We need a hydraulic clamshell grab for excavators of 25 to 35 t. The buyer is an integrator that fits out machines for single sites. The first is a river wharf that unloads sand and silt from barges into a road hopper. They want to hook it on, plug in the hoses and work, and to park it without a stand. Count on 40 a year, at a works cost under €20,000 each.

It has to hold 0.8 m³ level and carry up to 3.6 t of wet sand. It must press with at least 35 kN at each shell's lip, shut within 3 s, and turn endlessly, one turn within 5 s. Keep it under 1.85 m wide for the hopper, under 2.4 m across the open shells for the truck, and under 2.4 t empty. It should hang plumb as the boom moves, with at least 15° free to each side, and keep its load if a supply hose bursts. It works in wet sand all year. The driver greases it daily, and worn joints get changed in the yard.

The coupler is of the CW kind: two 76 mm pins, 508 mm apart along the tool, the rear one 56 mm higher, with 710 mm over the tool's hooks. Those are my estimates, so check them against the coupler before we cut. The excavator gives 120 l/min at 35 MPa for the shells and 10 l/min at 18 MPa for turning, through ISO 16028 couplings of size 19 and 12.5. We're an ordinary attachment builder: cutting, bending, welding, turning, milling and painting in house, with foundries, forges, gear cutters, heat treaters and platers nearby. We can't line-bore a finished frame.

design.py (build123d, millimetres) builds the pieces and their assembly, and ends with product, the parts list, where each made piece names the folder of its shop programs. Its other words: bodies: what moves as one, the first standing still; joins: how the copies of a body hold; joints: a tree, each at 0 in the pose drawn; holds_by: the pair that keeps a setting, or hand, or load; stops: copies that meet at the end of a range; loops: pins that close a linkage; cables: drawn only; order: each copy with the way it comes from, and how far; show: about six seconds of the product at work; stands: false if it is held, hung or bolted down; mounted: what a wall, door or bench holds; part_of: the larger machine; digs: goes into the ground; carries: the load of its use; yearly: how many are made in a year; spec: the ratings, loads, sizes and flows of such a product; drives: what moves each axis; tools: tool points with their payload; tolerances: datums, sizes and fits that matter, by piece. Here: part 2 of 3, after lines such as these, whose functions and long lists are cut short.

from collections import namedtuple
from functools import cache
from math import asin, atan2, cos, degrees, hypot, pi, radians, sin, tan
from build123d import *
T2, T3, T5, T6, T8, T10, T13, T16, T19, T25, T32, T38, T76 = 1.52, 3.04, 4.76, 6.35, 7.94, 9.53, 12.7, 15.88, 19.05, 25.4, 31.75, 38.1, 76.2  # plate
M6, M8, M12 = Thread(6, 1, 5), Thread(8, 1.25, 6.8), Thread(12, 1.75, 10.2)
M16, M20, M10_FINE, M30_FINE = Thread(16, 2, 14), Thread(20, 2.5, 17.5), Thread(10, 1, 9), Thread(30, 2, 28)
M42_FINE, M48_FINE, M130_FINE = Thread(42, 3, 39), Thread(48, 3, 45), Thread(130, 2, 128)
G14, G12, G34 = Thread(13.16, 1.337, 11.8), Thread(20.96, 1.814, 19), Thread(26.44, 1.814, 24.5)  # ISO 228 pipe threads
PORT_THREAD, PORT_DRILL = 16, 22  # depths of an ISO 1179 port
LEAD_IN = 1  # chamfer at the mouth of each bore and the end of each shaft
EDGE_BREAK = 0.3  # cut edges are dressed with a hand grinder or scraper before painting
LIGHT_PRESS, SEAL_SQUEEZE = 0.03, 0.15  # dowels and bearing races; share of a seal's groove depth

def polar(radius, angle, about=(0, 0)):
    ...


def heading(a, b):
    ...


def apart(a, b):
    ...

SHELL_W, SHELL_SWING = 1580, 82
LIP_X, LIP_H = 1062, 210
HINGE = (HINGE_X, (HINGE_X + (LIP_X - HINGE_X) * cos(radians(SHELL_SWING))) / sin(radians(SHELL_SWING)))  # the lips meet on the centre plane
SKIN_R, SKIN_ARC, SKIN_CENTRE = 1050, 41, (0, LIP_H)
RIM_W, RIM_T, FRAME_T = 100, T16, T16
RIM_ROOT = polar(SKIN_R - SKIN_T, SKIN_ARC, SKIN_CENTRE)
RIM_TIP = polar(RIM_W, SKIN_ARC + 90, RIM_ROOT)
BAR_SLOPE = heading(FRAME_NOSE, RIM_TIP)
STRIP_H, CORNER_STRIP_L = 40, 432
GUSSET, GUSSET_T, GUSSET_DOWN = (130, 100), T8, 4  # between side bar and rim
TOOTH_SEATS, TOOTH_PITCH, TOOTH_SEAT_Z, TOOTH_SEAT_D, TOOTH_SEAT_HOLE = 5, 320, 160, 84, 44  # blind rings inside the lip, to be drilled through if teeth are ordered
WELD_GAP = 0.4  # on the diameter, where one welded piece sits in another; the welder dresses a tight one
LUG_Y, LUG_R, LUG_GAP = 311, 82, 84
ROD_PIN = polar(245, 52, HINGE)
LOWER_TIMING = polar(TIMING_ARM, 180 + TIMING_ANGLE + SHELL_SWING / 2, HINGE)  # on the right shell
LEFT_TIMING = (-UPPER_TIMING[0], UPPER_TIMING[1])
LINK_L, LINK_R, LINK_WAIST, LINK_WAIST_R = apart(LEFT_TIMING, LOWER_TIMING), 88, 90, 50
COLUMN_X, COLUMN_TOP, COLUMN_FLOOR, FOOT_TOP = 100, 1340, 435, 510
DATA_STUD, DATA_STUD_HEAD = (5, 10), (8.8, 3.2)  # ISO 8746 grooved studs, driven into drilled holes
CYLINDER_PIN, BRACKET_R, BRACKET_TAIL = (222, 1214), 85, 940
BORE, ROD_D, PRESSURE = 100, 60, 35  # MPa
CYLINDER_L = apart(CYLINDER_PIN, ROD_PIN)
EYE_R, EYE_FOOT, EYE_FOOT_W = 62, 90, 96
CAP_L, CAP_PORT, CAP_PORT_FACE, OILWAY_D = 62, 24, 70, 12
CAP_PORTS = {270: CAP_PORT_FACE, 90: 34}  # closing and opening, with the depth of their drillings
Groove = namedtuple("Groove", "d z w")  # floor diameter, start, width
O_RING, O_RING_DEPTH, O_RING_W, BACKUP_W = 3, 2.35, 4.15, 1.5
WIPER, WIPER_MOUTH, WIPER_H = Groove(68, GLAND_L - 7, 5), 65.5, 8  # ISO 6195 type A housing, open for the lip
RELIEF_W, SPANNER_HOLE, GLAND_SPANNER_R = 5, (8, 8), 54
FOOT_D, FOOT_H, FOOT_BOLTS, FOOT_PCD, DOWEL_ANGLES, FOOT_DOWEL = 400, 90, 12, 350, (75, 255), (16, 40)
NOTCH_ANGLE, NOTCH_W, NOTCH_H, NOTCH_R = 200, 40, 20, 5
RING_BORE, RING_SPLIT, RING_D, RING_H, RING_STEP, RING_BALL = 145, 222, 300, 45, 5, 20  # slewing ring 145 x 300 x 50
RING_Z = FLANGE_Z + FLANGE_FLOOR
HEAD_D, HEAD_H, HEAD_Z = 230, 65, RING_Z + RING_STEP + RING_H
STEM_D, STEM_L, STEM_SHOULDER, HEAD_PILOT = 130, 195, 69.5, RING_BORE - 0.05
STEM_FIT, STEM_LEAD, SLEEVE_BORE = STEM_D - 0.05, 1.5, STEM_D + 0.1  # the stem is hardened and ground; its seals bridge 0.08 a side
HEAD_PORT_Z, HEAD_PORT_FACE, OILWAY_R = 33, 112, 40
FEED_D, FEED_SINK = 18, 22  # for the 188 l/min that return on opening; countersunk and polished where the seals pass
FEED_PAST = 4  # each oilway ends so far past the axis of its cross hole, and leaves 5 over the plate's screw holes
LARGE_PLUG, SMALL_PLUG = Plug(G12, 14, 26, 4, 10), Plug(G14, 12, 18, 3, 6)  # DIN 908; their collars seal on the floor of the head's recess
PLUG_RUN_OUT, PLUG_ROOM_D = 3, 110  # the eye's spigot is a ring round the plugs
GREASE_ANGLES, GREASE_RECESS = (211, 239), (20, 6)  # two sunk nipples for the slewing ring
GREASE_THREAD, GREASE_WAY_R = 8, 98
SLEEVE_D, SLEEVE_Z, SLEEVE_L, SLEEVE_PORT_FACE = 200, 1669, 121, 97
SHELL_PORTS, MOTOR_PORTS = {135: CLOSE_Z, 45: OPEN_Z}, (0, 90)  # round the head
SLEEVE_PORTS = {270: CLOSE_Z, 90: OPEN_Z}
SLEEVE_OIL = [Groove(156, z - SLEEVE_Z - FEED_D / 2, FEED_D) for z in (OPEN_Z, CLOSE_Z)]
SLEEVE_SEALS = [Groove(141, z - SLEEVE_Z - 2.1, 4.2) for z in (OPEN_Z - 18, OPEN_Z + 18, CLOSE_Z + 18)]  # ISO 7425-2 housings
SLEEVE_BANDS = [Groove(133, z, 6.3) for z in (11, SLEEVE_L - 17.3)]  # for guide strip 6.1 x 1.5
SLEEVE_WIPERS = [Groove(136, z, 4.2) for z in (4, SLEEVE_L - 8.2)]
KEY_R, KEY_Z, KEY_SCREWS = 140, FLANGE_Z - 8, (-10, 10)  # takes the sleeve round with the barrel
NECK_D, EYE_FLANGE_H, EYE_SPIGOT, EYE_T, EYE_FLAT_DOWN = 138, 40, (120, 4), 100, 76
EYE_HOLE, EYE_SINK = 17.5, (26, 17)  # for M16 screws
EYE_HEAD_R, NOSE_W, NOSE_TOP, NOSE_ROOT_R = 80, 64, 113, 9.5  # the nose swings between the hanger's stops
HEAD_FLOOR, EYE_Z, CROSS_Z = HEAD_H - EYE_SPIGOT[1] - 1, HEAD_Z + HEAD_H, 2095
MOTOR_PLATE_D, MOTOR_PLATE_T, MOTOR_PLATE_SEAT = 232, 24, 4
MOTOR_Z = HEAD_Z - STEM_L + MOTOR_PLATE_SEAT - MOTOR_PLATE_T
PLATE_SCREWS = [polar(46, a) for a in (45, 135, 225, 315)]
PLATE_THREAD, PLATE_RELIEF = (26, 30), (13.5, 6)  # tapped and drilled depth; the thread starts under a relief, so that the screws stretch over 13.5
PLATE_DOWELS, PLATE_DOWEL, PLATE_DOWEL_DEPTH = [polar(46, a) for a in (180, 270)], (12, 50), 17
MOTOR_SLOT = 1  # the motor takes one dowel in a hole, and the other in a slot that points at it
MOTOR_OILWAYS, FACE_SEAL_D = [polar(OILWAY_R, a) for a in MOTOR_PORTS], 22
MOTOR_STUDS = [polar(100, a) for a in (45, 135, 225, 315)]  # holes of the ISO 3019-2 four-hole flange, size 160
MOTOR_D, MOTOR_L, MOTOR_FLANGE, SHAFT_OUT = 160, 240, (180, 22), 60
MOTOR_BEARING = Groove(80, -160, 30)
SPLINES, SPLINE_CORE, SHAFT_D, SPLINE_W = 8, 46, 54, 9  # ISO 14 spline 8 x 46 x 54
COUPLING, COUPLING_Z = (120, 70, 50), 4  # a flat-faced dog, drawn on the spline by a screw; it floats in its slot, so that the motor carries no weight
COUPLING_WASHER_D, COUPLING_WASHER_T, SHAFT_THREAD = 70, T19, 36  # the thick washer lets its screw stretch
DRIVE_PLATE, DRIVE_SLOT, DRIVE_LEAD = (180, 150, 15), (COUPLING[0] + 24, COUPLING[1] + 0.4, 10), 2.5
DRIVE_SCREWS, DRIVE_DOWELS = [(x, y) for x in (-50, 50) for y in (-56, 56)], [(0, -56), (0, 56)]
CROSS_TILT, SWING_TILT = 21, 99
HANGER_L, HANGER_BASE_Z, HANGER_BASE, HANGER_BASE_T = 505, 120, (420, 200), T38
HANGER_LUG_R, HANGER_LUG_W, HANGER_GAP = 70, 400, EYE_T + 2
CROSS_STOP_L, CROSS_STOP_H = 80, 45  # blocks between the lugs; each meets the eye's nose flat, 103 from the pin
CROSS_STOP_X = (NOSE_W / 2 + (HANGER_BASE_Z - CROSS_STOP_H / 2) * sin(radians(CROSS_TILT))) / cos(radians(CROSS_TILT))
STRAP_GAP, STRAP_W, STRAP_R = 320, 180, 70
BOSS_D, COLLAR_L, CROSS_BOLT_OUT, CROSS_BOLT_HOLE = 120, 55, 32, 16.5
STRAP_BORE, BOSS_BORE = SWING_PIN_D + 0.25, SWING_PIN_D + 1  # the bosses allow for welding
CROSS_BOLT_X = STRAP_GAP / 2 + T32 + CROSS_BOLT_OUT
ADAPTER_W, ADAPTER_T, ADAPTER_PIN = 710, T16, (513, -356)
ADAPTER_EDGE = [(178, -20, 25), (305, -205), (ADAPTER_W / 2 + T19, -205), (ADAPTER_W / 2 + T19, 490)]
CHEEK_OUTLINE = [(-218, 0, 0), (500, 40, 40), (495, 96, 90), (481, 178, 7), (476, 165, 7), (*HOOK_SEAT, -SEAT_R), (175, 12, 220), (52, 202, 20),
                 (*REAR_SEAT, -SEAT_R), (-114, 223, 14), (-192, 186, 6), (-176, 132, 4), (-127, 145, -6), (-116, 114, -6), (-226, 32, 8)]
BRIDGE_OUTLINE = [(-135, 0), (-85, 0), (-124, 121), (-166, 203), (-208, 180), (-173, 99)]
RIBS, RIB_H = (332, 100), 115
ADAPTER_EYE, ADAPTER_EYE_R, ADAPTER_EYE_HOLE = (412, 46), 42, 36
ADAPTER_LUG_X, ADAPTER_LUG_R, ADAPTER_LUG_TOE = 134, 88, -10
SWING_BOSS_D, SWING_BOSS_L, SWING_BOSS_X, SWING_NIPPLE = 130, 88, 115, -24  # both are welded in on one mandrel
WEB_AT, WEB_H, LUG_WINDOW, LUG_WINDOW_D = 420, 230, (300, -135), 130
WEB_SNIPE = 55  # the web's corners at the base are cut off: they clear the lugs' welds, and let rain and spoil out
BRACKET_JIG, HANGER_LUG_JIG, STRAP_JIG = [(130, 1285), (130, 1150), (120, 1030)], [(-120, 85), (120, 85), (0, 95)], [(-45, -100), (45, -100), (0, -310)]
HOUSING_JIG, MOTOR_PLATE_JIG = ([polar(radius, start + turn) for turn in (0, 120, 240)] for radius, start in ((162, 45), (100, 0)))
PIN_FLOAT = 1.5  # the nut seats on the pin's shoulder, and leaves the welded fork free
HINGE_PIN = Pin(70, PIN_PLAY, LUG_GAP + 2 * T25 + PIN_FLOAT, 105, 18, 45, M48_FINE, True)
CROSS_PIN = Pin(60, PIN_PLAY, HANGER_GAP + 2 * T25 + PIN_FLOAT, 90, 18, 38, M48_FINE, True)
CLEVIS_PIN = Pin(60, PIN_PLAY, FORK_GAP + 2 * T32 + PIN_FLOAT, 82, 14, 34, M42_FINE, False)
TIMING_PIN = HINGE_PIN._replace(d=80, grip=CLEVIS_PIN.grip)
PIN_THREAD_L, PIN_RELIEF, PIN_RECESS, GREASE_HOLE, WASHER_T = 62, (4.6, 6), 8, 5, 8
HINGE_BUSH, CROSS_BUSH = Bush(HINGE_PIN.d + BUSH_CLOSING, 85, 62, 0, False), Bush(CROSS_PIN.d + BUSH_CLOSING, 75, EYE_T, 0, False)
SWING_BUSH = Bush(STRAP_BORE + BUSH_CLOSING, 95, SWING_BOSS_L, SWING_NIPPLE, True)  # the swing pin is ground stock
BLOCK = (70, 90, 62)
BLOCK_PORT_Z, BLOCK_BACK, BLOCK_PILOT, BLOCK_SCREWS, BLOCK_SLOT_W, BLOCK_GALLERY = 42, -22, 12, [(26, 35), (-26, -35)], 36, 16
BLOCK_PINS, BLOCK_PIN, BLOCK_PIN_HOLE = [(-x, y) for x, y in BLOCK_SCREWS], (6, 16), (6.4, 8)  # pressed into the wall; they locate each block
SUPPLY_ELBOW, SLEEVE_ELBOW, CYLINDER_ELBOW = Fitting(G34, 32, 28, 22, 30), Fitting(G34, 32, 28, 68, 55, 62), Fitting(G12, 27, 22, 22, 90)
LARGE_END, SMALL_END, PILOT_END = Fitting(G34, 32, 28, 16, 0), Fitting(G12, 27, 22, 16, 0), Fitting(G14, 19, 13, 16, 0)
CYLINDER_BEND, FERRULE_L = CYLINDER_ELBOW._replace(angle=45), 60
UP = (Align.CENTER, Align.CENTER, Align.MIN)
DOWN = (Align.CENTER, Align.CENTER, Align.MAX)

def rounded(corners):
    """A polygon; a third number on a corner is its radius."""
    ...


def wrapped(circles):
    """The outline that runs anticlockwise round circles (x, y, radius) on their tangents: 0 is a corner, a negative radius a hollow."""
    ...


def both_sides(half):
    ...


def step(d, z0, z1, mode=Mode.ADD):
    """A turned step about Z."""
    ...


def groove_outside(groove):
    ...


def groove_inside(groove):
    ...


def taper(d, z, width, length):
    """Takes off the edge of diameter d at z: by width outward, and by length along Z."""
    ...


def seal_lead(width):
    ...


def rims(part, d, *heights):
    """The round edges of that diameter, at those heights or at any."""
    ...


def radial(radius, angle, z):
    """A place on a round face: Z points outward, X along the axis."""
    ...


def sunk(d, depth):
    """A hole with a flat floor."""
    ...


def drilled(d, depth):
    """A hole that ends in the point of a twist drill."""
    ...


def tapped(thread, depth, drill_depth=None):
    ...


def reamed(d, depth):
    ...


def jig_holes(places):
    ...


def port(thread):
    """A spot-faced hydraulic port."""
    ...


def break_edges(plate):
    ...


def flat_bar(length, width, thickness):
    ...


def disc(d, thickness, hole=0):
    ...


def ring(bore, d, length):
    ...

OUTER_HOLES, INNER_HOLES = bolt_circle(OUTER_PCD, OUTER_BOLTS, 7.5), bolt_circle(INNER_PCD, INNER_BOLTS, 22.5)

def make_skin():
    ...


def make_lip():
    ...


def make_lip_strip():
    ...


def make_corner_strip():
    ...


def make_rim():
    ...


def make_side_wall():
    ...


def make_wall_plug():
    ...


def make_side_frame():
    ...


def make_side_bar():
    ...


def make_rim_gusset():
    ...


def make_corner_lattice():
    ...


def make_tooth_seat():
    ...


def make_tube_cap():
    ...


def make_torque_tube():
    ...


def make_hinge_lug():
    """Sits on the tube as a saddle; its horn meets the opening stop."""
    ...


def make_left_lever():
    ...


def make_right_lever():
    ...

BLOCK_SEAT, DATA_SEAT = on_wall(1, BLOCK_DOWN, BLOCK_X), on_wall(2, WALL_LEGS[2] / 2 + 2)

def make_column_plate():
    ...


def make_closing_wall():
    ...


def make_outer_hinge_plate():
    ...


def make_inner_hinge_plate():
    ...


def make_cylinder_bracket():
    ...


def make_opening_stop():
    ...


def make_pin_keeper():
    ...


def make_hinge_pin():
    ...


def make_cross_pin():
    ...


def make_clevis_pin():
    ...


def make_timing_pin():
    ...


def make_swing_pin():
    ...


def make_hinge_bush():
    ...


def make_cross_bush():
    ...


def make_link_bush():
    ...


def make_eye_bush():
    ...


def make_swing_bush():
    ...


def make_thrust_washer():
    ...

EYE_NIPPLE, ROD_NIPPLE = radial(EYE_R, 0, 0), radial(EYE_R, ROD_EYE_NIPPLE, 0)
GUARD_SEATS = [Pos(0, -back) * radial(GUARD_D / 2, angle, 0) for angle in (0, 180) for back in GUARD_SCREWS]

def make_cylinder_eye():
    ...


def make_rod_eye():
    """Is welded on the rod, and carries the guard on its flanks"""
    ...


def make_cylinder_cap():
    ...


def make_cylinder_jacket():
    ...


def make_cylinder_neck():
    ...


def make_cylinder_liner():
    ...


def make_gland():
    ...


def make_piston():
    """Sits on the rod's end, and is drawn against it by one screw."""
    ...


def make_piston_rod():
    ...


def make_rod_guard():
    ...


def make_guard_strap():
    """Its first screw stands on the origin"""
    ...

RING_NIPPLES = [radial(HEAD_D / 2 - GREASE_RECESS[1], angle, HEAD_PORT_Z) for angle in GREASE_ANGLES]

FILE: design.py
def make_rotator_head():
    """Stands on the slewing ring at z = 0, and runs on downward as the stem of the swivel."""
    floor, pilot, stem = HEAD_FLOOR, HEAD_PILOT, STEM_FIT
    with BuildPart() as part:
        step(HEAD_D, 0, HEAD_H)
        step(pilot, 0, -STEM_SHOULDER)
        step(stem, 0, -STEM_L)
        step(EYE_SPIGOT[0], floor, HEAD_H, Mode.SUBTRACT)
        chamfer(rims(part, HEAD_D, HEAD_H), 2)
        taper(stem, -STEM_L, -STEM_LEAD, seal_lead(STEM_LEAD))
        for d, shoulder in ((stem, -STEM_SHOULDER), (pilot, 0)):
            groove_outside(Groove(d - 1, shoulder - RELIEF_W, RELIEF_W))  # run-out for the grinding wheel
        chamfer(rims(part, pilot, -STEM_SHOULDER) + rims(part, EYE_SPIGOT[0], HEAD_H), LEAD_IN)
        with Locations(*INNER_HOLES):
            Hole(17.5 / 2)
        for angle, z in SHELL_PORTS.items():
            with Locations(radial(HEAD_PORT_FACE, angle, HEAD_PORT_Z)):
                port(G34)
                drilled(FEED_D, HEAD_PORT_FACE - OILWAY_R)
            with Locations((*polar(OILWAY_R, angle), floor)):
                tapped(G12, LARGE_PLUG.length + PLUG_RUN_OUT, floor + HEAD_Z - z + FEED_PAST)
            with Locations(radial(STEM_D / 2, angle, z - HEAD_Z)):
                drilled(FEED_D, STEM_D / 2 - OILWAY_R)
                Cone(0, FEED_SINK / 2, FEED_SINK / 2, align=DOWN, mode=Mode.SUBTRACT)
        for angle, seat in zip(GREASE_ANGLES, RING_NIPPLES):
            with Locations(seat):
                Cylinder(GREASE_RECESS[0] / 2, GREASE_RECESS[1], align=UP, mode=Mode.SUBTRACT)
                tapped(M10_FINE, GREASE_THREAD, GREASE_THREAD + 4)
            with Locations(polar(GREASE_WAY_R, angle)), Locations(Rot(180, 0, 0)):
                drilled(GREASE_HOLE, HEAD_PORT_Z)
        for angle in MOTOR_PORTS:
            with Locations(radial(HEAD_PORT_FACE, angle, HEAD_PORT_Z)):
                port(G12)
                drilled(10, HEAD_PORT_FACE - OILWAY_R)
            with Locations((*polar(OILWAY_R, angle), floor)):
                tapped(G14, SMALL_PLUG.length + PLUG_RUN_OUT, floor + STEM_L)
        with Locations((0, 0, -STEM_L)):
            with Locations(*PLATE_SCREWS), Locations(Rot(180, 0, 0)):
                tapped(M12, *PLATE_THREAD)
                drilled(*PLATE_RELIEF)
            with Locations(*PLATE_DOWELS), Locations(Rot(180, 0, 0)):
                reamed(PLATE_DOWEL[0] - LIGHT_PRESS, PLATE_DOWEL_DEPTH)
    return part.part


def turned_eye():
    with BuildPart() as part:
        step(HEAD_D, 0, EYE_FLANGE_H)
        step(NECK_D, EYE_FLANGE_H, CROSS_Z - EYE_Z + NOSE_TOP)
        step(EYE_SPIGOT[0] - 0.05, 0, -EYE_SPIGOT[1])
        step(PLUG_ROOM_D, 0, -EYE_SPIGOT[1], Mode.SUBTRACT)
        fillet(rims(part, NECK_D, EYE_FLANGE_H), 4)
        chamfer(rims(part, HEAD_D), 2)
        chamfer(rims(part, EYE_SPIGOT[0] - 0.05, -EYE_SPIGOT[1]) + rims(part, NECK_D, CROSS_Z - EYE_Z + NOSE_TOP), LEAD_IN)
    return part.part


def make_rotator_eye():
    """The flanks of its nose are the stops of the cross swing."""
    pin = CROSS_Z - EYE_Z
    with BuildPart() as part:
        add(turned_eye())
        with Locations(radial(EYE_T / 2, 90, pin - EYE_FLAT_DOWN), radial(EYE_T / 2, 270, pin - EYE_FLAT_DOWN)):
            Box(2 * NECK_D, NECK_D, NECK_D, align=(Align.MIN, Align.CENTER, Align.MIN), mode=Mode.SUBTRACT)
        with BuildSketch(Plane.XZ.shift_origin((0, 0, pin))) as shoulders:
            Rectangle(HEAD_D, HEAD_D, align=(Align.CENTER, Align.MIN))
            Circle(EYE_HEAD_R, mode=Mode.SUBTRACT)
            Rectangle(NOSE_W, 2 * HEAD_D, mode=Mode.SUBTRACT)
            fillet([corner for corner in shoulders.vertices() if abs(corner.X) < NOSE_W and corner.Y < NOSE_TOP], NOSE_ROOT_R)
        extrude(amount=NECK_D, both=True, mode=Mode.SUBTRACT)
        chamfer(part.faces().filter_by(Axis.Y).edges().filter_by_position(Axis.Z, pin + EYE_HEAD_R / 2, pin + NOSE_TOP), EDGE_BREAK)
        with Locations(radial(0, 90, pin)):
            Hole(CROSS_BUSH.seat / 2)
        chamfer(rims(part, CROSS_BUSH.seat), LEAD_IN)
        with Locations((0, 0, EYE_FLANGE_H)), Locations(*INNER_HOLES):
            CounterBoreHole(EYE_HOLE / 2, EYE_SINK[0] / 2, EYE_SINK[1])
        chamfer(rims(part, EYE_SINK[0], EYE_FLANGE_H), EDGE_BREAK)
    return part.part


def make_swivel_sleeve():
    with BuildPart() as part:
        step(SLEEVE_D, 0, SLEEVE_L)
        Hole(SLEEVE_BORE / 2)
        chamfer(part.edges().filter_by(GeomType.CIRCLE), LEAD_IN)
        for groove in (*SLEEVE_OIL, *SLEEVE_SEALS, *SLEEVE_BANDS, *SLEEVE_WIPERS):
            groove_inside(groove)
        with Locations(*[radial(SLEEVE_PORT_FACE, angle, z - SLEEVE_Z) for angle, z in SLEEVE_PORTS.items()]):
            port(G34)
            drilled(FEED_D, SLEEVE_PORT_FACE - SLEEVE_OIL[0].d / 2 + 5)
        with Locations(radial(SLEEVE_D / 2, NOTCH_ANGLE, KEY_Z - SLEEVE_Z)), Locations(*[(0, y) for y in KEY_SCREWS]):
            tapped(M6, 16)
    return part.part


def make_sleeve_key():
    with BuildPart() as part:
        with BuildSketch():
            Rectangle(KEY_R, NOTCH_W - 1, align=(Align.MIN, Align.CENTER))
            Circle(SLEEVE_D / 2, mode=Mode.SUBTRACT)
        extrude(amount=T13 / 2, both=True)
        with Locations(radial(KEY_R, 0, 0)), Locations(*[(0, y) for y in KEY_SCREWS]):
            Hole(6.6 / 2)
    return part.part


def make_motor_plate():
    """Caps the stem, keeps the sleeve on it, and carries the motor under z = 0."""
    floor = MOTOR_PLATE_T - MOTOR_PLATE_SEAT
    with BuildPart() as part:
        step(MOTOR_PLATE_D, 0, MOTOR_PLATE_T)
        step(STEM_D, floor, MOTOR_PLATE_T, Mode.SUBTRACT)
        chamfer(rims(part, MOTOR_PLATE_D) + rims(part, STEM_D, MOTOR_PLATE_T), LEAD_IN)
        with Locations(*MOTOR_STUDS):
            Hole(M16.d / 2)
        with Locations(*PLATE_DOWELS):
            Hole(PLATE_DOWEL[0] / 2)
        with Locations(*PLATE_SCREWS), Locations(Rot(180, 0, 0)):
            CounterBoreHole(13.5 / 2, 20 / 2, 12.5)
        with Locations(*MOTOR_OILWAYS):
            Hole(OILWAY_D / 2)
            with Locations(Rot(180, 0, 0), Pos(0, 0, floor)):
                sunk(FACE_SEAL_D, O_RING_DEPTH)
        jig_holes(MOTOR_PLATE_JIG)
    return part.part


def spline(play):
    """The straight-sided spline's section, grown by play."""
    with BuildSketch(mode=Mode.PRIVATE) as sketch:
        Circle((SPLINE_CORE + play) / 2)
        with PolarLocations(SHAFT_D / 4, SPLINES):
            Rectangle(SHAFT_D / 2 + play, SPLINE_W + play)
    return sketch.sketch


def make_drive_coupling():
    with BuildPart() as part:
        Box(*COUPLING, align=UP)
        Hole(SPLINE_CORE / 2)
        chamfer(rims(part, SPLINE_CORE, COUPLING[2]), LEAD_IN)
        extrude(spline(0), amount=COUPLING[2], mode=Mode.SUBTRACT)
    return part.part


def make_coupling_washer():
    return disc(COUPLING_WASHER_D, COUPLING_WASHER_T, 17.5)


def make_drive_plate():
    with BuildPart() as part:
        with BuildSketch():
            RectangleRounded(*DRIVE_PLATE)
            RectangleRounded(*DRIVE_SLOT, mode=Mode.SUBTRACT)
        extrude(amount=T25)
        chamfer(part.faces().sort_by(Axis.Z)[-1].inner_wires()[0].edges(), DRIVE_LEAD)
        with Locations(*DRIVE_SCREWS):
            Hole(17.5 / 2)
        with Locations(*DRIVE_DOWELS):
            Hole(FOOT_DOWEL[0] / 2)
    return part.part


# ================================================================ hanger and adapter
def make_hanger_base():
    with BuildPart() as part:
        with BuildSketch():
            RectangleRounded(*HANGER_BASE, 15)
        extrude(amount=HANGER_BASE_T)
        break_edges(part)
    return part.part


def make_hanger_lug():
    with BuildPart() as part:
        extrude(wrapped([(0, 0, HANGER_LUG_R), (HANGER_LUG_W / 2, HANGER_BASE_Z - 15, 0), (HANGER_LUG_W / 2, HANGER_BASE_Z, 0),
                         (-HANGER_LUG_W / 2, HANGER_BASE_Z, 0), (-HANGER_LUG_W / 2, HANGER_BASE_Z - 15, 0)]), amount=T25 / 2, both=True)
        break_edges(part)
        Hole(CROSS_PIN.d / 2)
        chamfer(rims(part, CROSS_PIN.d), LEAD_IN)
        jig_holes(HANGER_LUG_JIG)
    return part.part


def make_cross_stop():
    """The middle of its mitred face is the origin"""
    lean = CROSS_STOP_H / 2 * tan(radians(CROSS_TILT))
    with BuildPart() as part:
        extrude(rounded([(-lean, -CROSS_STOP_H / 2), (CROSS_STOP_L, -CROSS_STOP_H / 2), (CROSS_STOP_L, CROSS_STOP_H / 2), (lean, CROSS_STOP_H / 2)]), amount=HANGER_GAP / 2, both=True)
    return part.part


def make_hanger_strap():
    foot = HANGER_BASE_Z + HANGER_BASE_T - HANGER_L
    with BuildPart() as part:
        extrude(wrapped([(-STRAP_W / 2, foot, 0), (STRAP_W / 2, foot, 0), (0, 0, STRAP_R)]), amount=T32 / 2, both=True)
        break_edges(part)
        Hole(STRAP_BORE / 2)
        chamfer(rims(part, STRAP_BORE), LEAD_IN)
        jig_holes(STRAP_JIG)
    return part.part


def strap_ring(length, bolted):
    with BuildPart() as part:
        step(BOSS_D, 0, length)
        Hole(BOSS_BORE / 2)
        chamfer(rims(part, BOSS_D, length) + rims(part, BOSS_BORE), LEAD_IN)
        if bolted:
            with Locations(radial(0, 90, CROSS_BOLT_OUT)):
                Hole(CROSS_BOLT_HOLE / 2)
    return part.part


def make_strap_boss():
    return strap_ring(16, bolted=False)


def make_pin_collar():
    return strap_ring(COLLAR_L, bolted=True)


def make_adapter_base():
    with BuildPart() as part:
        extrude(rounded(both_sides(ADAPTER_EDGE)), amount=ADAPTER_T / 2, both=True)
        break_edges(part)
    return part.part


def make_adapter_cheek():
    with BuildPart() as part:
        extrude(wrapped(CHEEK_OUTLINE), amount=T38 / 2, both=True)
        break_edges(part)
    return part.part


def make_lock_bridge():
    with BuildPart() as part:
        extrude(rounded(BRIDGE_OUTLINE), amount=T19 / 2, both=True)
        break_edges(part)
    return part.part


def make_adapter_rib():
    return flat_bar(ADAPTER_W - 2 * T38, RIB_H, T19)


def make_adapter_eye():
    along, up = ADAPTER_EYE
    with BuildPart() as part:
        extrude(wrapped([(along - 55, 0, 0), (along + 55, 0, 0), (along, up, ADAPTER_EYE_R)]), amount=T25 / 2, both=True)
        with Locations(ADAPTER_EYE):
            Hole(ADAPTER_EYE_HOLE / 2)
        break_edges(part)
    return part.part


def make_adapter_lug():
    """Its sloping edge comes to rest on the hanger's base."""
    corner = (-HANGER_BASE[1] / 2, HANGER_BASE_Z + HANGER_BASE_T - HANGER_L)
    reach, way = apart((0, 0), corner), heading((0, 0), corner) - SWING_TILT
    rest, slope = polar(reach, way, ADAPTER_PIN), way - degrees(asin(ADAPTER_LUG_R / reach))
    toe = (ADAPTER_LUG_TOE, rest[1] + (ADAPTER_LUG_TOE - rest[0]) * tan(radians(slope)), 0)
    with BuildPart() as part:
        extrude(wrapped([(*ADAPTER_PIN, ADAPTER_LUG_R), (ADAPTER_EDGE[-1][1] - 15, -ADAPTER_T, 0), (ADAPTER_LUG_TOE, -ADAPTER_T, 0), toe]), amount=T25 / 2, both=True)
        with Locations(ADAPTER_PIN):
            Hole((SWING_BOSS_D + WELD_GAP) / 2)
        with Locations(LUG_WINDOW):
            Hole(LUG_WINDOW_D / 2)
        break_edges(part)
    return part.part


def make_adapter_web():
    x, y = ADAPTER_LUG_X - T25 / 2, WEB_H / 2
    with BuildPart() as part:
        extrude(rounded(both_sides([(x, -y), (x, y - WEB_SNIPE), (x - WEB_SNIPE, y)])), amount=T10 / 2, both=True)
        break_edges(part)
    return part.part


def make_swing_boss():
    with BuildPart() as part:
        Cylinder(SWING_BOSS_D / 2, SWING_BOSS_L)
        Hole(SWING_BUSH.seat / 2)
        chamfer(part.edges().filter_by(GeomType.CIRCLE), LEAD_IN)
        with Locations(radial(SWING_BOSS_D / 2, 90, SWING_NIPPLE)):
            tapped(M10_FINE, 9, SWING_BOSS_D / 2)
    return part.part


# ================================================================ hydraulics
BLOCK_PORTS = [  # thread, place and oilway: the inlet above, one outlet at the side, the other outlet and the pilot port behind
    (G34, radial(BLOCK[1] / 2, 90, BLOCK_PORT_Z), (BLOCK_GALLERY, BLOCK[1] / 2 - BLOCK_BACK + 8)), (G12, radial(BLOCK[0] / 2, 0, BLOCK_PORT_Z), (OILWAY_D, BLOCK[0] / 2)),
    (G12, Pos(0, BLOCK_BACK) * Rot(180, 0, 0), (OILWAY_D, BLOCK_PORT_Z)), (G14, Pos(0, BLOCK_PILOT) * Rot(180, 0, 0), (6, BLOCK_PORT_Z))]


def ported_block(cartridge):
    wide, long, high = BLOCK
    with BuildPart() as part:
        Box(*BLOCK, align=UP)
        chamfer(part.edges().group_by(Axis.Z)[-1], LEAD_IN)
        for thread, seat, oilway in BLOCK_PORTS:
            with Locations(seat):
                tapped(thread, PORT_THREAD, PORT_DRILL)
                drilled(*oilway)
        with Locations(*BLOCK_SCREWS):
            Hole(9 / 2)
        with Locations(*BLOCK_PINS), Locations(Rot(180, 0, 0)):
            drilled(*BLOCK_PIN_HOLE)
        if cartridge:
            with BuildSketch(Plane(radial(wide / 2, 180, 26))):
                RegularPolygon(16, 6, major_radius=False)
            extrude(amount=22)
            with Locations(radial(wide / 2, 180, 26)):
                Cylinder(10, 45, align=UP)
    return part.part


def make_tee_block():
    return ported_block(cartridge=False)


# ================================================================ bought parts
def make_holding_valve():
    return ported_block(cartridge=True)


def ferrule_seat(fitting):
    """Where the ferrule begins, after the fitting's bend towards X."""
    return Pos(fitting.hose, 0, fitting.reach) * Rot(0, fitting.angle, 0) * Pos(-fitting.hose, 0, 0)


@cache
def make_fitting(fitting):
    pipe, bore = fitting.hose - 4, fitting.hose - 10
    with BuildPart() as part:
        step(fitting.thread.d, 0, -12)
        with BuildSketch():
            RegularPolygon(fitting.flats / 2, 6, major_radius=False, rotation=30)
        extrude(amount=fitting.hexagon)
        step(pipe, 0, fitting.reach)
        Hole(bore / 2)
        if fitting.angle:
            revolve(part.faces().sort_by(Axis.Z)[-1], Axis((fitting.hose, 0, fitting.reach), (0, 1, 0)), fitting.angle)
        with BuildSketch(Plane(ferrule_seat(fitting))):
            RegularPolygon(fitting.flats / 2 + 1, 6, major_radius=False)
        extrude(amount=16)
        with Locations(ferrule_seat(fitting)):
            Cylinder(fitting.hose / 2 + 2.5, FERRULE_L, align=UP)
            Cylinder(bore / 2, FERRULE_L, align=UP, mode=Mode.SUBTRACT)
    return part.part


def make_quick_coupling(quick, socket):
    nut, body, nose = FERRULE_L + 10, FERRULE_L + 40, quick.length - 30
    with BuildPart() as part:
        step(quick.hose + 5, 0, nut)
        with BuildSketch(Plane.XY.offset(nut)):
            RegularPolygon(quick.d / 2 - 4, 6, major_radius=False)
        extrude(amount=body - nut)
        step(quick.d - 8, body, quick.length if socket else nose)
        if socket:
            step(quick.d, body + 18, quick.length - 8)
            groove_outside(Groove(quick.d - 4, nose, 8))
            step(quick.nose, quick.length - 4, quick.length, Mode.SUBTRACT)
        else:
            step(quick.nose, nose, quick.length)
            groove_outside(Groove(quick.nose - 4, nose + 8, 5))
        Hole(quick.bore / 2)
    return part.part


def make_slewing_outer():
    with BuildPart() as part:
        step(RING_D, 0, RING_H)
        Hole(RING_SPLIT / 2 + 1)
        with Locations((0, 0, (RING_H + RING_STEP) / 2)):
            Torus(RING_SPLIT / 2, RING_BALL / 2 + 0.05, mode=Mode.SUBTRACT)
        with Locations(*OUTER_HOLES):
            Hole(17.5 / 2)
    return part.part

def make_slewing_inner():
    with BuildPart() as part:
        step(RING_SPLIT - 2, 0, RING_H)
        Hole(RING_BORE / 2)
        with Locations((0, 0, (RING_H - RING_STEP) / 2)):
            Torus(RING_SPLIT / 2, RING_BALL / 2)  # the row of balls
        for z in (1, RING_H - RING_STEP - 4):
            with Locations((0, 0, z)):
                add(ring(RING_SPLIT - 4, RING_SPLIT + 1.9, 3))  # lip seals
        with Locations(*INNER_HOLES):
            Hole(M16.d / 2)
    return part.part


def make_motor_case():
    square, flange = MOTOR_FLANGE
    with BuildPart() as part:
        step(MOTOR_D, 0, -MOTOR_L - 10)
        for z in (-60, -125):
            groove_outside(Groove(MOTOR_D - 6, z, 3))
        with BuildSketch(Plane.XY.offset(-MOTOR_L)):
            Rectangle(square, square)
            Circle(MOTOR_PLATE_D / 2, mode=Mode.INTERSECT)
        extrude(amount=flange)
        step(SHAFT_D + 0.1, MOTOR_BEARING.z, -MOTOR_L - 10, Mode.SUBTRACT)
        groove_inside(MOTOR_BEARING)
        with Locations(*MOTOR_STUDS):
            Hole(18 / 2)
        with Locations(*MOTOR_OILWAYS):
            drilled(OILWAY_D, 30)
        with Locations(PLATE_DOWELS[0]):
            reamed(PLATE_DOWEL[0], PLATE_DOWEL_DEPTH)
        with BuildSketch():
            with Locations(PLATE_DOWELS[1]):
                SlotCenterToCenter(MOTOR_SLOT, PLATE_DOWEL[0], rotation=heading(*PLATE_DOWELS))
        extrude(amount=-PLATE_DOWEL_DEPTH, mode=Mode.SUBTRACT)
    return part.part


def make_motor_shaft():
    face, end = COLUMN_TOP + COUPLING_Z + COUPLING[2] - MOTOR_Z, -MOTOR_L - SHAFT_OUT
    with BuildPart() as part:
        extrude(Plane.XY.offset(end) * spline(-0.1), amount=face - end)
        taper(SHAFT_D + 2, end, -6, 6)
        step(SHAFT_D - 0.02, MOTOR_BEARING.z + 0.1, face)
        step(MOTOR_BEARING.d - 0.1, MOTOR_BEARING.z + 0.1, MOTOR_BEARING.z + MOTOR_BEARING.w - 0.1)
        with Locations(up(end) * FLIP):
            tapped(M16, SHAFT_THREAD)
    return part.part


def make_locknut(thread, flats):
    with BuildPart() as part:
        with BuildSketch():
            RegularPolygon(flats / 2, 6, major_radius=False)
        extrude(amount=0.75 * thread.d)
        step(flats - 1, 0, thread.d)
        fillet(rims(part, flats - 1, thread.d), 5)
        Hole(thread.d / 2)
    return part.part


def make_m16_locknut():
    with BuildPart() as part:
        with BuildSketch():
            RegularPolygon(24 / 2, 6, major_radius=False)
        extrude(amount=14.8)
        step(22.6, 0, 19.6)
        Hole(M16.d / 2)
    return part.part


def hex_socket(flats, top, depth):
    with BuildSketch(Plane.XY.offset(top), mode=Mode.PRIVATE) as socket:
        RegularPolygon(flats / 2, 6, major_radius=False)
    extrude(socket.sketch, amount=-depth, mode=Mode.SUBTRACT)


@cache
def make_cap_screw(d, length):
    head, flats = {6: (10, 5), 8: (13, 6), 12: (18, 10), 16: (24, 14), 30: (45, 22)}[d]
    with BuildPart() as part:
        step(d, 0, -length)
        step(head, 0, d)
        chamfer(rims(part, head, d), d / 10)
        hex_socket(flats, d, 0.55 * d)
    return part.part


def make_drive_stud():
    (d, length), (head, high) = DATA_STUD, DATA_STUD_HEAD
    with BuildPart() as part:
        step(d, 0, -length)
        step(head, 0, high)
        fillet(rims(part, head, high), high - 0.2)
        chamfer(rims(part, d, -length), 0.6)
    return part.part


def make_hex_bolt(length):
    with BuildPart() as part:
        step(M16.d, 0, -length)
        with BuildSketch():
            RegularPolygon(24 / 2, 6, major_radius=False)
        extrude(amount=10)
    return part.part


def make_set_screw(d, length):
    with BuildPart() as part:
        step(d, 0, -length)
        hex_socket(round(d / 2), 0, length / 2)
    return part.part


def make_collar_plug(plug):
    with BuildPart() as part:
        step(plug.thread.d, 0, -plug.length)
        step(plug.collar, 0, plug.high)
        chamfer(rims(part, plug.collar, plug.high), 0.5)
        hex_socket(plug.key, plug.high, 0.75 * plug.key)
    return part.part


def make_stud(d, length):
    with BuildPart() as part:
        step(d, 0, -length)
    return part.part


def make_dowel(d, length):
    with BuildPart() as part:
        step(d, 0, length)
        chamfer(rims(part, d), d / 10)
    return part.part


def make_grease_nipple():
    with BuildPart() as part:
        step(M10_FINE.d, 0, -5.5)
        with BuildSketch():
            RegularPolygon(11 / 2, 6, major_radius=False)
        extrude(amount=3.5)
        step(4.5, 0, 7)
        step(6.5, 6.5, 10.5)
        chamfer(rims(part, 6.5), 0.9)
    return part.part


def make_o_ring(bore):
    with BuildPart() as part:
        Torus((bore + O_RING) / 2, O_RING / 2)
    return part.part


@cache
def make_seal(groove, slides_on):
    """Drawn free: the face that it slides on presses its lip in."""
    floor, lip, wide = groove.d / 2, (slides_on + (slides_on - groove.d) * SEAL_SQUEEZE) / 2, groove.w - 0.2
    with BuildPart() as part:
        with BuildSketch(Plane.XZ):
            with BuildLine():
                Polyline((floor, 0), ((3 * floor + lip) / 4, 0), (lip, wide / 3), (lip, 2 * wide / 3), ((3 * floor + lip) / 4, wide), (floor, wide), close=True)
            make_face()
        revolve(axis=Axis.Z)
    return part.part


def make_wiper():
    """Its heel lies in the groove; its lip stands out through the gland's mouth, and is drawn free."""
    floor, mouth, rod, heel = WIPER.d / 2, WIPER_MOUTH / 2 - 0.2, ROD_D / 2, WIPER.w - 0.2
    with BuildPart() as part:
        revolve(Plane.XZ * rounded([(rod + 0.6, 0), (floor, 0), (floor, heel), (mouth, heel), (rod + 0.6, WIPER_H), (rod - 0.4, WIPER_H), (rod + 0.6, heel)]), Axis.Z)
    return part.part


def make_guide_band(groove, slides_on):
    return ring(slides_on + 0.06, groove.d, groove.w - 0.2) if slides_on < groove.d else ring(groove.d, slides_on - 0.06, groove.w - 0.2)


# ================================================================ places
def across(y, at=(0, 0)):
    """A plate that is drawn in (x, z) and stands at y."""
    return Pos(at[0], y, at[1]) * Rot(90, 0, 0)


def along(x, at=(0, 0)):
    """A plate that is drawn in (y, z) and stands at x."""
    return Location(Plane((x, *at), x_dir=(0, 1, 0), z_dir=(1, 0, 0)))


def pin_seat(pin, at, y, side, flat_angle):
    """A pin along Y through a fork centred on y, with its head on that side."""
    flat = polar(1, flat_angle)
    return Location(Plane((at[0], y + side * (pin.grip - PIN_FLOAT) / 2, at[1]), x_dir=(flat[0], 0, flat[1]), z_dir=(0, side, 0)))


def up(z):
    return Pos(0, 0, z)


def axis_of(place, local=(0, 0, 1)):
    return (place * Pos(*local)).position - place.position


def left(at):
    return -at[0], at[1]


FLIP, SIDES = Rot(180, 0, 0), (-1, 1)
HANDS = [Rot(0, 0, 0), Rot(0, 0, 180)]  # right and left, or near and far
HANGER = up(CROSS_Z) * Rot(0, CROSS_TILT, 0)
SWING = HANGER * along(0, (0, HANGER_L))
ADAPTER = HANGER * up(HANGER_L) * Rot(SWING_TILT, 0, 0) * Pos(0, -ADAPTER_PIN[0], -ADAPTER_PIN[1])
SWING_BOSSES = [ADAPTER * Pos(side * SWING_BOSS_X, *ADAPTER_PIN) * Rot(0, side * 90, 0) for side in SIDES]
RIM_SEAT = Pos(RIM_ROOT[0], 0, RIM_ROOT[1]) * Rot(0, -SKIN_ARC, 0) * along(RIM_T / 2)
GUSSET_SEAT = across(0, polar(-(GUSSET_DOWN + GUSSET_T / 2), SKIN_ARC + 90, RIM_TIP)) * Rot(0, 0, BAR_SLOPE + 180) * Pos(GUSSET_T / 2 * tan(radians(BAR_SLOPE - SKIN_ARC)), 0)
LATTICE_Z = STRIP_H + 4
LATTICES = [[Location(Plane(at, x_dir=way, z_dir=Vector(way).cross(Vector(0, 0, 1)))) for at, way in (  # on the lip and on the frame
    ((LIP_X + T3 / 2, side * (SHELL_W / 2 - 4), LATTICE_Z), (0, -side, 0)), ((LIP_X - 4, side * (SHELL_W / 2 + FRAME_T + T3 / 2), LATTICE_Z + 20), (-1, 0, 0)))] for side in SIDES]
TOOTH_YS = [TOOTH_PITCH * (k - TOOTH_SEATS // 2) for k in range(TOOTH_SEATS)]
LUGS = [hand * across(side * LUG_Y, HINGE) for hand in HANDS for side in SIDES]
CYLINDERS = [Pos(side * CYLINDER_PIN[0], 0, CYLINDER_PIN[1]) * Rot(0, side * (90 - heading(CYLINDER_PIN, ROD_PIN)), 0) for side in (1, -1)]
EYES = [hand * CYLINDERS[0] * end for end in (Rot(-90, 180, 0), up(CYLINDER_L) * Rot(90, 180, 0)) for hand in HANDS]
LINK = across(0, LOWER_TIMING) * Rot(0, 0, heading(LOWER_TIMING, LEFT_TIMING))
LINK_EYES = [LINK * Pos(x, 0) for x in (0, LINK_L)]
HINGE_PINS = [hand * pin_seat(HINGE_PIN, HINGE, side * LUG_Y, side, 180) for hand in HANDS for side in SIDES]
CLEVIS_PINS = [pin_seat(CLEVIS_PIN, at, 0, 1, heading(at, towards)) for at, towards in (
    (CYLINDER_PIN, left(CYLINDER_PIN)), (left(CYLINDER_PIN), CYLINDER_PIN), (ROD_PIN, HINGE), (left(ROD_PIN), left(HINGE)))]
TIMING_PINS = [pin_seat(TIMING_PIN, at, 0, 1, heading(at, towards)) for at, towards in ((LOWER_TIMING, HINGE), (LEFT_TIMING, left(HINGE)))]
CROSS_SEAT = HANGER * pin_seat(CROSS_PIN, (0, 0), 0, -1, 90)
CROSS_BOLT = SWING * radial(BOSS_D / 2, 90, CROSS_BOLT_X)
NIPPLES = [*[seat * up(HINGE_PIN.head_h - PIN_RECESS) for seat in HINGE_PINS], *[eye * EYE_NIPPLE for eye in EYES[:2]], *[eye * ROD_NIPPLE for eye in EYES[2:]],
           *[seat * up(TIMING_PIN.head_h - PIN_RECESS) for seat in TIMING_PINS], CROSS_SEAT * up(CROSS_PIN.head_h - PIN_RECESS),
           *[boss * radial(SWING_BOSS_D / 2, 90, SWING_NIPPLE) for boss in SWING_BOSSES], *[up(HEAD_Z) * seat for seat in RING_NIPPLES]]
BLOCKS = [hand * BLOCK_SEAT for hand in HANDS]
CYLINDER_PORTS = [cylinder * radial(CAP_PORT_FACE, angle, EYE_FOOT + CAP_PORT) for angle in CAP_PORTS for cylinder in CYLINDERS]
FITTINGS = {  # Z points out of the port, X the way that an elbow turns
    "Supply elbow": (SUPPLY_ELBOW, [radial(HEAD_PORT_FACE, angle, HEAD_Z + HEAD_PORT_Z) for angle in SHELL_PORTS]),
    "Sleeve elbow": (SLEEVE_ELBOW, [radial(SLEEVE_PORT_FACE, angle, z) * Rot(0, 0, 180) for angle, z in SLEEVE_PORTS.items()]),
    "Cylinder elbow": (CYLINDER_ELBOW, CYLINDER_PORTS[:3]),
    "Cylinder bend": (CYLINDER_BEND, [CYLINDER_PORTS[3] * Rot(0, 0, 210)]),
    "Large hose end": (LARGE_END, [block * BLOCK_PORTS[0][1] for block in BLOCKS]),
    "Small hose end": (SMALL_END, [*[block * seat for thread, seat, oilway in BLOCK_PORTS[1:3] for block in BLOCKS],
                                   *[radial(HEAD_PORT_FACE, angle, HEAD_Z + HEAD_PORT_Z) for angle in MOTOR_PORTS]]),
    "Pilot hose end": (PILOT_END, [block * BLOCK_PORTS[3][1] for block in BLOCKS]),
}
LOOSE_ENDS = [Location(Plane(at, z_dir=way)) for at, way in (  # quick couplings of the four supply hoses
    ((-335, -125, 1010), (0, 0, -1)), ((270, 370, 1230), (0, 0, -1)), ((-170, 500, 1220), (-0.2, 0.37, -0.9)), ((295, 545, 1270), (0, 0, -1)))]


# ================================================================ helpers for the product's lists
def copies(piece, *numbers):
    return [f"{piece}-{n}" for n in numbers]


def first(piece, count, start=1):
    return copies(piece, *range(start, start + count))


def pair(piece, n):
    """The two copies that belong to the n-th shell, cylinder or joint."""
    return copies(piece, 2 * n - 1, 2 * n)


def joined(how, copy, *others):
    return [[copy, other, how] for other in others]


def put(what, way=None, travel=None):
    what = [what] if isinstance(what, str) else what
    return {"put": what} if way is None else {"put": what, "from": [round(v, 6) for v in way], "travel": travel}


def sprung_in(what):
    return {"put": what, "in_place": "opened"}


def screw_thread(thread, male, z0, z1, at=(0, 0)):
    return {"male": male, "d": thread.d, "pitch": thread.pitch, "from": [*at, z0], "to": [*at, z1]}


def mouth(name, n, inward=False):
    """Where a hose leaves the n-th fitting of that name, or enters it."""
    fitting, seats = FITTINGS[name]
    place = seats[n - 1] * ferrule_seat(fitting) * up(FERRULE_L)
    return [list(place.position), list(axis_of(place) * (-1 if inward else 1))]


def hose(fitting, finish, start, points, end):
    """start and end: (body, place, direction); the points between are on the start's body."""
    return {"d": fitting.hose, "finish": finish, "through": [list(start), *[[start[0], list(point)] for point in points], list(end)]}


def supply_hose(n, points):
    """Hangs from the head, with its quick coupling, until it is plugged into the excavator."""
    body, end = f"hose {n}", LOOSE_ENDS[n - 1]
    return {"d": FITTINGS[SUPPLY[n][0]][0].hose, "finish": "black rubber",
            "through": [["head", *mouth(*SUPPLY[n])], *[[body, list(point)] for point in points], [body, list(end.position), list(axis_of(end))]]}


def dangling(n):
    at = mouth(*SUPPLY[n])[0]
    return {"name": f"hose {n}", "type": "hinge", "on": "head", "moves": f"hose {n}", "at": at, "axis": list(LOOSE_ENDS[n - 1].position.cross(Z).normalized()), "slack": True}


def turned_round(points):
    return [(-x, -y, z) for x, y, z in points]


X, Y, Z = Vector(1, 0, 0), Vector(0, 1, 0), Vector(0, 0, 1)
SHELL_NAMES = {1: "right", 2: "left"}
EYE_NAMES = dict(enumerate([*first("Cylinder eye", 2), *first("Rod eye", 2)], 1))
QUICKS = {1: "Quick coupling-1", 2: "Quick socket-1", 3: "Small quick socket-1", 4: "Small quick coupling-1"}
SUPPLY = {1: ("Supply elbow", 1), 2: ("Supply elbow", 2), 3: ("Small hose end", 5), 4: ("Small hose end", 6)}


def tooth_seats(n):
    return first("Tooth seat", TOOTH_SEATS, TOOTH_SEATS * (n - 1) + 1)


def shell_copies(n):
    return [*[f"{piece}-{n}" for piece in ("Skin", "Lip strip", "Rim", "Torque tube")], *first(f"{SHELL_NAMES[n].title()} lever", 2),
            *[copy for piece in ("Lip", "Side wall", "Side frame", "Side bar", "Rim gusset", "Corner strip", "Tube cap", "Hinge lug", "Hinge bush") for copy in pair(piece, n)],
            *[copy for piece in ("Wall plug", "Corner lattice", "Dust seal") for copy in first(piece, 4, 4 * n - 3)], *tooth_seats(n), *["Lifting eye-1"] * (n == 2),
            *[f"{piece}-{n + 2}" for piece in ("Clevis pin", "Clevis washer", "Clevis nut", "Pin keeper")],
            f"Timing pin-{n}", f"Hinge washer-{n + 5}", f"Hinge nut-{n + 5}", f"Pin keeper-{n + 4}", f"Grease nipple-{n + 8}"]


def shell_joins(n):
    levers = first(f"{SHELL_NAMES[n].title()} lever", 2)
    joins = [*joined("weld", f"Skin-{n}", *pair("Lip", n), f"Rim-{n}"), *joined("weld", f"Lip strip-{n}", *pair("Lip", n)), *joined("weld", *pair("Lip", n)),
             *joined("weld", f"Torque tube-{n}", *levers, *pair("Hinge lug", n), *pair("Side frame", n)), *joined("weld", levers[1], *copies("Pin keeper", n + 2, n + 4))]
    joins += [[seat, f"Lip-{2 * n - (y < 0)}", "weld"] for seat, y in zip(tooth_seats(n), TOOTH_YS)]
    for k in (2 * n - 1, 2 * n):
        joins += joined("weld", f"Side wall-{k}", f"Skin-{n}", f"Lip-{k}", *pair("Wall plug", k))
        joins += joined("weld", f"Side frame-{k}", f"Side wall-{k}", f"Lip-{k}", f"Side bar-{k}", f"Tube cap-{k}", f"Corner strip-{k}", f"Corner lattice-{2 * k}")
        joins += joined("weld", f"Side bar-{k}", f"Side wall-{k}", f"Rim-{n}", f"Rim gusset-{k}")
        joins += [[f"Rim gusset-{k}", f"Rim-{n}", "weld"], [f"Corner lattice-{2 * k - 1}", f"Lip-{k}", "weld"]]
        joins += joined("press", f"Hinge lug-{k}", f"Hinge bush-{k}", *pair("Dust seal", k))
    return joins


def shell_steps(n):
    name, out = SHELL_NAMES[n], axis_of(HANDS[n - 1], X)
    ends = list(zip((2 * n - 1, 2 * n), (-axis_of(HANDS[n - 1], Y), axis_of(HANDS[n - 1], Y))))
    tube = [put(f"Torque tube-{n}"), *[put(f"{name.title()} lever-{k}", Y * side, 900) for k, side in enumerate(SIDES, 1)],
            put(copies("Pin keeper", n + 2, n + 4), Y, 40)]
    steps = [put(f"Skin-{n}"), *[put(lip, -Z, 60) for lip in pair("Lip", n)], put(f"Rim-{n}", Z, 60), *[put("Lifting eye-1", Z, 60)] * (n == 2)]
    for k, way in ends:
        steps += [put(f"Side wall-{k}", way, 60), put(pair("Wall plug", k), way, 40), put(f"Side frame-{k}", way, 60), put(f"Side bar-{k}", way, 60),
                  put([f"Corner strip-{k}", f"Corner lattice-{2 * k}"], way, 40), put(f"Corner lattice-{2 * k - 1}", out, 40)]
    steps += [put(pair("Rim gusset", n), -out, 150), put(tooth_seats(n), -out, 40), put(f"Lip strip-{n}", out, 40),
              {"group": f"{name} tube", "steps": tube}, put(f"@{name} tube", -out, 500)]
    steps += [*[put(f"Tube cap-{k}", way, 60) for k, way in ends], put(pair("Hinge lug", n), -out, 250)]
    steps += [put(pair("Hinge bush", n), Y, 100), put(copies("Dust seal", 4 * n - 3, 4 * n - 1), ends[0][1], 30), put(copies("Dust seal", 4 * n - 2, 4 * n), ends[1][1], 30)]
    return {"group": f"{name} shell", "steps": steps}


def eye_copies(n):
    return [EYE_NAMES[n], f"Eye bush-{n}", *pair("Eye seal", n), f"Grease nipple-{n + 4}"]


def eye_steps(n):
    return [put(f"Eye bush-{n}", Y, 90), put(f"Eye seal-{2 * n - 1}", axis_of(EYES[n - 1]), 30), put(f"Eye seal-{2 * n}", -axis_of(EYES[n - 1]), 30), nipple_step(n + 4)]


def nipple_step(n):
    return put(f"Grease nipple-{n}", axis_of(NIPPLES[n - 1]), 20)


def fitting_steps(name, *numbers):
    return [put(f"{name}-{n}", axis_of(FITTINGS[name][1][n - 1]), 80 if name == "Sleeve elbow" else 30) for n in numbers]


def barrel_copies(n):
    return [*[f"{piece}-{n}" for piece in ("Cylinder cap", "Cylinder jacket", "Cylinder neck", "Cylinder liner", "Gland", "Gland screw",
                                           "Cap O-ring", "Gland O-ring", "Backup ring", "Wiper")],
            *pair("Cap backup ring", n), *pair("Rod seal", n), *pair("Rod guide band", n), *eye_copies(n), f"Cylinder elbow-{n}", "Cylinder elbow-3" if n == 1 else "Cylinder bend-1"]


def rod_copies(n):
    return [*[f"{piece}-{n}" for piece in ("Piston", "Piston seal", "Piston O-ring", "Piston screw", "Piston rod", "Rod guard", "Guard scraper")],
            *pair("Piston guide band", n), *pair("Guard strap", n), *first("Guard screw", 4, 4 * n - 3), *eye_copies(n + 2)]


def cylinder_steps(n):
    name, down = SHELL_NAMES[n], axis_of(CYLINDERS[n - 1])
    gland = [put(f"Gland-{n}"), sprung_in([*pair("Rod guide band", n), *pair("Rod seal", n), f"Wiper-{n}", f"Backup ring-{n}"]), put(f"Gland O-ring-{n}", -down, 50)]
    piston = [put(f"Piston-{n}"), sprung_in([f"Piston seal-{n}", *pair("Piston guide band", n), f"Piston O-ring-{n}"])]
    rod = [put(f"Piston rod-{n}"), put(f"Rod eye-{n}", down, 40), {"group": f"{name} gland", "steps": gland}, put(f"@{name} gland", -down, 450),
           {"group": f"{name} piston", "steps": piston}, put(f"@{name} piston", -down, 60), put(f"Piston screw-{n}", -down, 100)]
    outward = [axis_of(EYES[n + 1] * seat) for seat in GUARD_SEATS[::2]]
    guard = [put(f"Rod guard-{n}"), *[put(strap, way, 30) for strap, way in zip(pair("Guard strap", n), outward)], sprung_in([f"Guard scraper-{n}"])]
    return {"group": f"{name} cylinder", "steps": [
        put(f"Cylinder cap-{n}"), put(f"Cylinder eye-{n}", -down, 40), put(f"Cylinder jacket-{n}", down, 40), put(f"Cylinder neck-{n}", down, 40),
        sprung_in(pair("Cap backup ring", n)), put(f"Cap O-ring-{n}", down, 500), put(f"Cylinder liner-{n}", down, 500),
        {"group": f"{name} rod", "steps": rod}, put(f"@{name} rod", down, 500), put(f"Gland screw-{n}", Y, 20),
        {"group": f"{name} guard", "steps": guard}, put(f"@{name} guard", -down, 800), *[put(pair("Guard screw", 2 * n - 1 + k), way, 30) for k, way in enumerate(outward)],
        *eye_steps(n), *eye_steps(n + 2)]}


def pin_steps(pin, washer, nut, seat, travel=240):
    return [put(pin, axis_of(seat), travel), put(washer, -axis_of(seat), 65), put(nut, -axis_of(seat), 60)]


def hinge_pin_steps(n):
    """Washer and nut come up from under the column's middle."""
    seat, down = HINGE_PINS[n - 1], list(axis_of(HANDS[(n - 1) // 2], (-200, 0, -200)))
    return [put(f"Hinge pin-{n}", axis_of(seat), 240), *[{"put": [f"{piece}-{n}"], "path": [list(-axis_of(seat) * out), down]} for piece, out in (("Hinge washer", 65), ("Hinge nut", 58))],
            nipple_step(n)]


def clevis_steps(*numbers):
    return [move for n in numbers for move in pin_steps(f"Clevis pin-{n}", f"Clevis washer-{n}", f"Clevis nut-{n}", CLEVIS_PINS[n - 1])]


def hinge(name, on, moves, at, side=1, **more):
    return {"name": name, "type": "hinge", "on": on, "moves": moves, "at": [at[0], 0, at[1]], "axis": [0, side, 0], **more}


def made(material, finish, *names):
    return {name: {"folder": name.lower().replace(" ", "_"), "material": material, "finish": finish, **({"threads": THREADS[name]} if name in THREADS else {})} for name in names}


def bought(name, material="steel", finish="zinc steel", **more):
    return {"bought": name, "material": material, "finish": finish, **more}


# ================================================================ assembly
if __name__ == "__main__":
    skin, lip, lip_strip, rim, torque_tube = make_skin(), make_lip(), make_lip_strip(), make_rim(), make_torque_tube()
    side_wall, wall_plug, side_frame, corner_strip, tube_cap = make_side_wall(), make_wall_plug(), make_side_frame(), make_corner_strip(), make_tube_cap()
    hinge_lug, right_lever, left_lever, hinge_bush, link_bush = make_hinge_lug(), make_right_lever(), make_left_lever(), make_hinge_bush(), make_link_bush()
    column_plate, closing_wall, bracket, opening_stop = make_column_plate(), make_closing_wall(), make_cylinder_bracket(), make_opening_stop()
    outer_plate, inner_plate, keeper, thrust_washer = make_outer_hinge_plate(), make_inner_hinge_plate(), make_pin_keeper(), make_thrust_washer()
    hinge_pin, clevis_pin, hinge_nut, clevis_nut = make_hinge_pin(), make_clevis_pin(), make_locknut(M48_FINE, 75), make_locknut(M42_FINE, 65)
    eye, cap, jacket, neck, liner, gland = make_cylinder_eye(), make_cylinder_cap(), make_cylinder_jacket(), make_cylinder_neck(), make_cylinder_liner(), make_gland()
    piston, piston_rod, rod_eye, rod_guard, guard_strap = make_piston(), make_piston_rod(), make_rod_eye(), make_rod_guard(), make_guard_strap()
    side_bar, gusset, lattice, tooth_seat, cross_stop = make_side_bar(), make_rim_gusset(), make_corner_lattice(), make_tooth_seat(), make_cross_stop()
    eye_bush, nipple, m16_nut = make_eye_bush(), make_grease_nipple(), make_m16_locknut()
    hanger_lug, strap, cheek, bridge, adapter_lug = make_hanger_lug(), make_hanger_strap(), make_adapter_cheek(), make_lock_bridge(), make_adapter_lug()
    foot_screw, ring_screw, eye_screw, guard_screw = make_cap_screw(16, 90), make_cap_screw(16, 65), make_cap_screw(16, 120), make_cap_screw(8, 20)
    fittings = {name: [seat * make_fitting(fitting) for seat in seats] for name, (fitting, seats) in FITTINGS.items()}
    ends = [(hand, side) for hand in HANDS for side in SIDES]
    faces = (Rot(0, 0, 0), FLIP)
    plate_floor, head_floor = MOTOR_Z + MOTOR_PLATE_T - MOTOR_PLATE_SEAT, HEAD_Z + HEAD_FLOOR
    large_pins = [*[(seat, HINGE_PIN) for seat in HINGE_PINS], (CROSS_SEAT, CROSS_PIN)]
    timing_pins, timing_pin = [(seat, TIMING_PIN) for seat in TIMING_PINS], make_timing_pin()

    assembly = Compound(children=[
        ADAPTER * up(-ADAPTER_T / 2) * make_adapter_base(),  # Adapter base-1
        *[ADAPTER * along(side * (ADAPTER_W - T38) / 2) * cheek for side in SIDES],  # Adapter cheek
        *[ADAPTER * along(side * (ADAPTER_W + T19) / 2) * bridge for side in SIDES],  # Lock bridge
        *[ADAPTER * across(y, (0, RIB_H / 2)) * make_adapter_rib() for y in RIBS],  # Adapter rib
        ADAPTER * along(0) * make_adapter_eye(),  # Adapter eye-1
        *[ADAPTER * along(side * ADAPTER_LUG_X) * adapter_lug for side in SIDES],  # Adapter lug
        ADAPTER * across(WEB_AT, (0, -ADAPTER_T - WEB_H / 2)) * make_adapter_web(),  # Adapter web-1
        *[boss * make_swing_boss() for boss in SWING_BOSSES],  # Swing boss
        *[boss * make_swing_bush() for boss in SWING_BOSSES],  # Swing bush

        HANGER * up(HANGER_BASE_Z) * make_hanger_base(),  # Hanger base-1
        *[HANGER * across(side * (HANGER_GAP + T25) / 2) * hanger_lug for side in SIDES],  # Hanger lug
        *[HANGER * hand * across(0, (CROSS_STOP_X, HANGER_BASE_Z - CROSS_STOP_H / 2)) * cross_stop for hand in HANDS],  # Cross stop
        *[SWING * up(side * (STRAP_GAP + T32) / 2) * strap for side in SIDES],  # Hanger strap
        SWING * FLIP * up(STRAP_GAP / 2 + T32) * make_strap_boss(),  # Strap boss-1
        SWING * up(STRAP_GAP / 2 + T32) * make_pin_collar(),  # Pin collar-1
        SWING * make_swing_pin(),  # Swing pin-1
        CROSS_BOLT * make_hex_bolt(150),  # Cross bolt-1
        CROSS_BOLT * up(-BOSS_D) * FLIP * m16_nut,  # Locknut-1
        CROSS_SEAT * make_cross_pin(),  # Cross pin-1

        up(EYE_Z) * make_rotator_eye(),  # Rotator eye-1
        across(0, (0, CROSS_Z)) * make_cross_bush(),  # Cross bush-1
        up(HEAD_Z) * make_rotator_head(),  # Rotator head-1
        *[Pos(*at, EYE_Z + EYE_FLANGE_H - EYE_SINK[1]) * eye_screw for at in INNER_HOLES],  # Eye screw
        *[Pos(*polar(OILWAY_R, angle), head_floor) * make_collar_plug(LARGE_PLUG) for angle in SHELL_PORTS],  # Large oilway plug
        *[Pos(*at, head_floor) * make_collar_plug(SMALL_PLUG) for at in MOTOR_OILWAYS],  # Small oilway plug
        up(RING_Z + RING_STEP) * make_slewing_inner(),  # Slewing inner ring-1
        up(RING_Z) * make_slewing_outer(),  # Slewing outer ring-1
        *[Pos(*at, RING_Z + RING_H) * ring_screw for at in OUTER_HOLES],  # Ring screw
        up(SLEEVE_Z) * make_swivel_sleeve(),  # Swivel sleeve-1
        *[up(SLEEVE_Z + groove.z) * make_seal(groove, STEM_D) for groove in SLEEVE_SEALS],  # Rotary seal
        *[up(SLEEVE_Z + groove.z) * make_guide_band(groove, STEM_D) for groove in SLEEVE_BANDS],  # Sleeve guide band
        *[up(SLEEVE_Z + groove.z) * make_seal(groove, STEM_D) for groove in SLEEVE_WIPERS],  # Sleeve wiper
        up(KEY_Z) * Rot(0, 0, NOTCH_ANGLE) * make_sleeve_key(),  # Sleeve key-1
        *[radial(KEY_R, NOTCH_ANGLE, KEY_Z) * Pos(0, y) * make_cap_screw(6, 50) for y in KEY_SCREWS],  # Key screw
        up(MOTOR_Z) * make_motor_plate(),  # Motor plate-1
        *[Pos(*at, MOTOR_Z + 12.5) * FLIP * make_cap_screw(12, 30) for at in PLATE_SCREWS],  # Plate screw
        *[Pos(*at, MOTOR_Z - 15) * make_dowel(*PLATE_DOWEL) for at in PLATE_DOWELS],  # Plate dowel
        *[Pos(*at, z) * make_o_ring(16) for z in (plate_floor - O_RING_DEPTH / 2, MOTOR_Z + O_RING_DEPTH / 2) for at in MOTOR_OILWAYS],  # Port O-ring
        up(MOTOR_Z) * make_motor_case(),  # Motor case-1
        *[Pos(*at, MOTOR_Z + 22) * make_stud(M16.d, 290) for at in MOTOR_STUDS],  # Motor stud
        *[Pos(*at, MOTOR_Z - MOTOR_L) * FLIP * m16_nut for at in MOTOR_STUDS],  # Locknut
        up(MOTOR_Z) * make_motor_shaft(),  # Motor shaft-1
        up(COLUMN_TOP + COUPLING_Z) * make_drive_coupling(),  # Drive coupling-1
        up(COLUMN_TOP + COUPLING_Z - COUPLING_WASHER_T / 2) * make_coupling_washer(),  # Coupling washer-1
        up(COLUMN_TOP + COUPLING_Z - COUPLING_WASHER_T) * FLIP * make_cap_screw(16, 50),  # Coupling screw-1
        up(COLUMN_TOP) * make_drive_plate(),  # Drive plate-1
